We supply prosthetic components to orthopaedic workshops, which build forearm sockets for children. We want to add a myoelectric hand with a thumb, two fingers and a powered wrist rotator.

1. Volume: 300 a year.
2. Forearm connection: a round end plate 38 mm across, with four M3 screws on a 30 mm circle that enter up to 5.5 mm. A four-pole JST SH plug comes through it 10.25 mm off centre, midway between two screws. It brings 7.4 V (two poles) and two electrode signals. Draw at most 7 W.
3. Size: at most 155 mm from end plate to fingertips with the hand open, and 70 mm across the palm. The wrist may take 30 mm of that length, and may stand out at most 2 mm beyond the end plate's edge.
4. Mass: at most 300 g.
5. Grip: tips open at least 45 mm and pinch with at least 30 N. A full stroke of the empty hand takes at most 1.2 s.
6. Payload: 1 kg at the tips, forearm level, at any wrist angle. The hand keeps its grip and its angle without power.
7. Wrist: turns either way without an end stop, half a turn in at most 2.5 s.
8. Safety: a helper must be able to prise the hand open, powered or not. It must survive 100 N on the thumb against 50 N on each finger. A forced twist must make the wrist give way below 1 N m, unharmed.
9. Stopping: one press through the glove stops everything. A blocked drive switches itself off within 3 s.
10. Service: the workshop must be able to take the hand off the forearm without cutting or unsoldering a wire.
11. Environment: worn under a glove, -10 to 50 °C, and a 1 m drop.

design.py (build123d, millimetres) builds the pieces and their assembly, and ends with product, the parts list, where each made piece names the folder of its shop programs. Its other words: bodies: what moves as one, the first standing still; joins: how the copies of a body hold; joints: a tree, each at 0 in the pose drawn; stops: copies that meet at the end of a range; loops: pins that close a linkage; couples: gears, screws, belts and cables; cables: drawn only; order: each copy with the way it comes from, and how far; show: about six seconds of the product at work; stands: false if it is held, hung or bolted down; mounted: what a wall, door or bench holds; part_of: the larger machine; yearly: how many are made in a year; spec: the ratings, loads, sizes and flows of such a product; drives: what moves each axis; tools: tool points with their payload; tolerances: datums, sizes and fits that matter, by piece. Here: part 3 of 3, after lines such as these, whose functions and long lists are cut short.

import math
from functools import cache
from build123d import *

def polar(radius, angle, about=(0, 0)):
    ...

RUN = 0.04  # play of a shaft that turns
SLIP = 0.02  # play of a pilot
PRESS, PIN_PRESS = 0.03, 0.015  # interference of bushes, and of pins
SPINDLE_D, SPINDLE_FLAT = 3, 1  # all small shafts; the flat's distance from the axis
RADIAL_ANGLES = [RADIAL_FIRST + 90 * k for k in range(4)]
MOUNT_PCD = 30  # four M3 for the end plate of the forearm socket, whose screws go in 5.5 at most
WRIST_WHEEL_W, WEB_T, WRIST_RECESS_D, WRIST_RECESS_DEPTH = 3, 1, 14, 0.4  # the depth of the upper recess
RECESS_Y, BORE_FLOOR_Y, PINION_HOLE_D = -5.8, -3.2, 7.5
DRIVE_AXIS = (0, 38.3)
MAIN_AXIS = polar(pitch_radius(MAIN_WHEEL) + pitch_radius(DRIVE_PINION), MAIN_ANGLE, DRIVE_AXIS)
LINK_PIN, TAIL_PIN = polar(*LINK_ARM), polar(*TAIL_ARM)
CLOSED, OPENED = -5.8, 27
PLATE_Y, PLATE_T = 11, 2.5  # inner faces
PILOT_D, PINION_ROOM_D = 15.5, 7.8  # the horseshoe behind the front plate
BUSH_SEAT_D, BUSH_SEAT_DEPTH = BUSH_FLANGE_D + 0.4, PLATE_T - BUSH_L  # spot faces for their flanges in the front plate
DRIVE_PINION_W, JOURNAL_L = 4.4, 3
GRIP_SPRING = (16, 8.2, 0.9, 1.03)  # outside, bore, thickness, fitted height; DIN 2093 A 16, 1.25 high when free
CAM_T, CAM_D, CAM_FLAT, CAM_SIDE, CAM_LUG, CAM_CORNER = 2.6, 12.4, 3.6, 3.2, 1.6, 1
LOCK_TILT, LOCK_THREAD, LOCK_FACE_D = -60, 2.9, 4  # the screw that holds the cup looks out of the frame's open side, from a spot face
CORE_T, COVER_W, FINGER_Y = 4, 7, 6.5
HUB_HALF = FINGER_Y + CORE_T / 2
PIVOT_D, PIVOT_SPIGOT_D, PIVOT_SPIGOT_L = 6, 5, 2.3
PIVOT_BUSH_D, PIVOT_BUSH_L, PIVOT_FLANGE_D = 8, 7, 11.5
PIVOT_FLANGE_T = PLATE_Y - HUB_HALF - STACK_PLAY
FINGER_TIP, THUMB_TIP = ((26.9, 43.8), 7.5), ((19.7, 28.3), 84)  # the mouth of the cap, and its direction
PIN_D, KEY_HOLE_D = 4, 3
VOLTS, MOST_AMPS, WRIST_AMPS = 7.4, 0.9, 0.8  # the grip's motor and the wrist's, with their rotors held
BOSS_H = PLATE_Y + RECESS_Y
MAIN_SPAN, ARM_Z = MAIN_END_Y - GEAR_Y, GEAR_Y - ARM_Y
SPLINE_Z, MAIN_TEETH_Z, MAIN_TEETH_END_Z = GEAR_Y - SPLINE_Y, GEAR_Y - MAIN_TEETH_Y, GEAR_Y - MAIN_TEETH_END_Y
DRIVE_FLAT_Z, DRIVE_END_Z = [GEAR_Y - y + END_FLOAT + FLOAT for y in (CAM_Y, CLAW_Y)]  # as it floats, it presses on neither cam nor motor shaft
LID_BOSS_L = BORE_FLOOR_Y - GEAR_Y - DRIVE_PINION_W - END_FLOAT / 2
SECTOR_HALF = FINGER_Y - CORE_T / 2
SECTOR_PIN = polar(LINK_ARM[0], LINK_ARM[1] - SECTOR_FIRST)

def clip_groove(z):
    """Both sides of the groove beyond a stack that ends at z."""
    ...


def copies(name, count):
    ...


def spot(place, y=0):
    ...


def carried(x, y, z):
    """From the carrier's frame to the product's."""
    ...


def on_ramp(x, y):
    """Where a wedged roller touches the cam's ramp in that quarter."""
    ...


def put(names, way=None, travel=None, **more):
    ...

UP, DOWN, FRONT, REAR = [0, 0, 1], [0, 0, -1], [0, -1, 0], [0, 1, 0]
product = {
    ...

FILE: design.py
    "order": [  # screws get medium thread lock, the clutches' nuts a drop of wicking thread lock once they are set, the backlock thin oil
        # gears, pivots and the faces of both clutches get one lithium grease without solids, so what creeps from one to the other changes nothing
        # the slip ring comes with its four plugs on: they pass the clutch screw's bore and the deck's slot, and its leads slip into slits and notches
        put("Hand base-1"),
        {"group": "bearing", "steps": [put("Bearing cap-1"), put(["Wrist bearing outer ring-1", "Wrist bearing inner ring-1"], DOWN, 7)]},
        put("@bearing", DOWN, 8),
        {"group": "wrist clutch", "steps": [put("Clutch screw-1"), *[put(name, UP, 11) for name in ("Friction washer-1", "Wrist wheel-1", "Friction washer-2", "Wrist disc spring-1")]]},
        put("@wrist clutch", DOWN, 8),
        # the wrist clutch is run in for twenty turns and set against a torque gauge on its wheel; its slip is measured again when it is locked
        put("Clutch lock nut-1", UP, 8),
        put(["Slip ring rotor-1", "Slip ring stator-1"], UP, 15),
        {"group": "wrist drive", "steps": [
            put("Wrist carrier-1"),
            put(["Wrist gearmotor-1", "Wrist gearmotor shaft-1"], DOWN, 12),
            put(copies("Motor screw", 2), UP, 11),
            put("Wrist pinion-1", UP, 7)]},
        put("@wrist drive", DOWN, 7),
        put(copies("Bearing screw", 4), DOWN, 24),
        {"group": "inlet", "steps": [put("Inlet board-1"), put("Supply socket-1", DOWN, 3), put("Slip ring header-1", UP, 3)]},
        put("@inlet", DOWN, 10),
        put(copies("Inlet screw", 2), DOWN, 11),
        put("Supply plug-1", carried(0, -1, 0), 4), put("Motor plug-1", carried(0, 1, 0), 4),
        put("Wrist housing-1", DOWN, 22),
        *[put(f"Radial screw-{k + 1}", carried(*polar(1, a), 0), 8) for k, a in enumerate(RADIAL_ANGLES)],
        put(copies("Dowel", 2), UP, 4),
        put("Gear case-1", UP, 5),
        put(copies("Foot screw", 4), UP, 26),
        put(copies("Grommet", 2), UP, 22), put("Eye sleeve-1", FRONT, 6),
        # the grip clutch is run in for twenty turns and set against a torque gauge on its wheel; it can be set again in the finished hand
        {"group": "grip clutch", "steps": [put("Main shaft-1"), *[put(name, FRONT, 11) for name in ("Grip disc spring-1", "Friction plate-1", "Main wheel-1", "Friction plate-2", "Clutch nut-1")]]},
        {"group": "front", "steps": [
            put("Front plate-1"),
            put(["Gear bush-1", "Gear bush-2"], REAR, 9),
            put("@grip clutch", REAR, 9),
            put(copies("Pivot shaft", 2), REAR, 9),
            put(["Pivot washer-1", "Pivot washer-2"], FRONT, 3), put(["Pivot screw-1", "Pivot screw-2"], FRONT, 8),
            put("Slotted tab-1", FRONT, 6), put(copies("Tab screw", 2), FRONT, 5)]},
        put("@front", FRONT, 35),
        put(copies("Front plate screw", 3), REAR, 25),
        # the covers are moulded round the cores, not pushed on
        {"group": "thumb", "steps": [put("Thumb core-1"), put("Thumb cover-1", FRONT, 14), put("Pivot bush-2", FRONT, 9), put("Pivot bush-4", REAR, 9),
                                     put("Thumb cap-1", spot(polar(1, THUMB_TIP[1])), 12)]},
        {"group": "middle finger", "steps": [put("Finger core-2"), put("Finger cover-2", FRONT, 8), put("Finger cap-2", spot(polar(1, FINGER_TIP[1])), 12)]},
        {"group": "digits", "steps": [
            put("Finger core-1"), put("Finger cover-1", FRONT, 8), put("Finger cap-1", spot(polar(1, FINGER_TIP[1])), 12),
            put("Pivot bush-1", FRONT, 9), put("Sector-1", REAR, 6), put("Connecting rod-1", REAR, 5),
            put("@middle finger", REAR, 6), put("Pivot bush-3", REAR, 9),
            put("Link pin-1", FRONT, 21), put("Pin clip-1", [-1, 0, 0], 10),
            put("@thumb", FRONT, 24), put("Rod pin-1", REAR, 10), put("Pin clip-2", DOWN, 10)]},
        # the sector is meshed on the tooth that points the stop arm at the finger pivot when the tips are shut
        put("@digits", REAR, 60),
        put("Stop arm-1", REAR, 8),
        {"group": "rear", "steps": [put("Rear plate-1"), put("Gear bush-3", FRONT, 5)]},
        put("@rear", REAR, 5),
        put(copies("Rear plate screw", 4), REAR, 8),
        put(["Pivot washer-3", "Pivot washer-4"], REAR, 3), put(["Pivot screw-3", "Pivot screw-4"], REAR, 8),
        # the grip unit is built in full view and shut by its lid; it goes in with the motor's leads uppermost, which brings the cup's seat under the lock screw
        # it follows the rear plate, whose hole doesn't pass those leads; the fingers are rocked until the pinion finds its mesh
        {"group": "grip unit", "steps": [
            put("Lock cup-1"),
            put(["Grip gearmotor-1", "Grip gearmotor shaft-1"], REAR, 9),
            put(copies("Motor screw", 4)[2:], FRONT, 12),
            put("Lock claw-1", FRONT, 8), put("Lock cam-1", FRONT, 6), put(copies("Lock roller", 4), FRONT, 6), put(copies("Lock spring", 2), FRONT, 6),
            put("Lock lid-1", FRONT, 3), put("Drive pinion-1", FRONT, 8)]},
        put("@grip unit", REAR, 31),
        put("Lock screw-1", spot(polar(1, 90 + LOCK_TILT)), 6),
        put([*copies("Board spacer", 2), "Board pad-1"], REAR, 4),
        {"group": "board", "steps": [put("Control board-1"), put(["Supply header-1", "Wrist motor header-1", "Grip motor header-1", "Stop switch-1"], REAR, 5)]},
        put("@board", REAR, 31),
        put(copies("Board standoff", 2), REAR, 18),
        put(["Supply plug-2", "Motor plug-2", "Motor plug-3"], REAR, 4),
        put("Rear cover-1", REAR, 33),
        put(copies("Cover screw", 3), REAR, 20),
    ],
    "show": [{"move": {"fingers": OPENED}, "seconds": 0.9}, {"move": {"wrist": 90}, "seconds": 1.2}, {"move": {"fingers": CLOSED}, "seconds": 1.1},
             {"move": {"wrist": -90}, "seconds": 2.3}, {"move": {"wrist": 0, "fingers": 20}, "seconds": 1.2}, {"move": {"fingers": 0}, "seconds": 0.7}],
    "tolerances": {  # bush and link pin are both pressed through fingers and sector; their widths keep that stack free between the plates, and the clip's groove open
        "Finger core": {"general": "ISO 2768-mK", "datums": [[0, 6, -CORE_T / 2], [PIVOT_BUSH_D / 2, 0, 0]],
                        "features": [{"at": [*LINK_PIN, 0], "size": "H7", "position": 0.02}, {"at": [0, 6, CORE_T / 2], "place": 0.03}]},
        "Sector": {"general": "ISO 2768-mK", "datums": [[4.6, 0, -SECTOR_HALF], [PIVOT_BUSH_D / 2, 0, 0]],
                   "features": [{"at": [*SECTOR_PIN, 0], "size": "H7", "position": 0.01}, {"at": [4.6, 0, SECTOR_HALF], "place": 0.03}]},
        "Pivot bush": {"general": "ISO 2768-fH", "datums": [[5, 0, 0], [PIVOT_D / 2, 0, -1]], "features": [{"at": [5, 0, PIVOT_FLANGE_T], "place": 0.03}]},
        "Pivot shaft": {"general": "ISO 2768-fH", "datums": [[2.65, 0, -PLATE_Y], [(PIVOT_D - RUN) / 2, 0, 1]], "features": [{"at": [2.65, 0, PLATE_Y], "place": 0.05}]},
        "Thumb core": {"general": "ISO 2768-fH", "datums": [[4.7, 0, -HUB_HALF], [PIVOT_BUSH_D / 2, 0, 0]], "features": [{"at": [4.7, 0, HUB_HALF], "place": 0.05}]},
        "Link pin": {"general": "ISO 2768-fH", "datums": [[2.5, 0, 0], [(PIN_D + PIN_PRESS) / 2, 0, -1]], "features": [{"at": [1.8, 0, clip_groove(-2 * HUB_HALF)[0]], "place": 0.05}]},
        # the lengths that set the end float of both gear shafts, and leave the grip's clutch nut its travel
        "Front plate": {"general": "ISO 2768-fH", "datums": [[*polar(6, 225, DRIVE_AXIS), -BOSS_H], [*polar((PILOT_D - SLIP) / 2, 270, DRIVE_AXIS), 0.5 - BOSS_H]],
                        "features": [*[{"at": [*polar(3.1, 0, axis), BUSH_SEAT_DEPTH], "place": 0.05} for axis in (DRIVE_AXIS, MAIN_AXIS)],
                                     {"at": [*polar(8, 90, MAIN_AXIS), 0], "place": 0.05}]},
        "Gear case": {"general": "ISO 2768-fH", "datums": [spot(polar(6, 225, DRIVE_AXIS), RECESS_Y), spot(polar(PILOT_D / 2, 270, DRIVE_AXIS), RECESS_Y - 0.5)],
                      "features": [{"at": spot(polar(6, 225, DRIVE_AXIS), BORE_FLOOR_Y), "place": 0.05}, {"at": spot(polar(9.3, 90, DRIVE_AXIS), PLATE_Y), "place": 0.05}]},

        "Main shaft": {"general": "ISO 2768-fH", "datums": [[2.2, 0, 0], [(SPINDLE_D - RUN) / 2, 0, 1]],
                       "features": [{"at": [x, 0, z], "place": 0.05} for x, z in ((3.6, SPLINE_Z), (4.5, MAIN_TEETH_Z), (2.2, -MAIN_SPAN))]},
        "Main wheel": {"general": "ISO 2768-fH", "datums": [[6, 0, 0], [GRIP_SPRING[1] / 2, 0, WEB_T / 2]], "features": [{"at": [6, 0, WEB_T], "place": 0.05}]},
        "Drive pinion": {"general": "ISO 2768-fH", "datums": [[2, 0, 0], [(SPINDLE_D - RUN) / 2, 0, 1]],
                         "features": [{"at": [2, 0, -DRIVE_PINION_W], "place": 0.05}, {"at": [0, 0, DRIVE_END_Z], "place": 0.05}]},
        "Lock lid": {"general": "ISO 2768-fH", "datums": [[5, 0, 0], [SPINDLE_D / 2, 0, 0]], "features": [{"at": [2.1, 0, LID_BOSS_L], "place": 0.05}]},
        # the distance between opposite ramps sets the backlock's wedge; the cam floats, so their place about the bore doesn't count
        "Lock cam": {"general": "ISO 2768-mK", "datums": [[CAM_SIDE, 0, 0], *[on_ramp(x, -1) for x in (-1, 1)]], "features": [{"at": on_ramp(x, 1), "place": 0.01} for x in (-1, 1)]},
    },
    "stands": False, "mounted": ["Wrist housing-1"], "part_of": "forearm prosthesis",
    "spec": {"grams": 274,
             "mates": [["Wrist housing-1", f"PCD {MOUNT_PCD}"]], "volts": VOLTS, "watts": round(VOLTS * MOST_AMPS), "use": "held", "celsius": [-10, 50], "drop_mm": 1000,
             "loads": [  # the digits, prised open with half of what an adult's hand must bear: the clutch slips, and the stop takes it
                 {"on": "Thumb cap-1", "newtons": 100, "way": spot(polar(1, THUMB_TIP[1] - 90))},
                 *[{"on": name, "newtons": 50, "way": spot(polar(1, 130))} for name in copies("Finger cap", 2)]]},
}
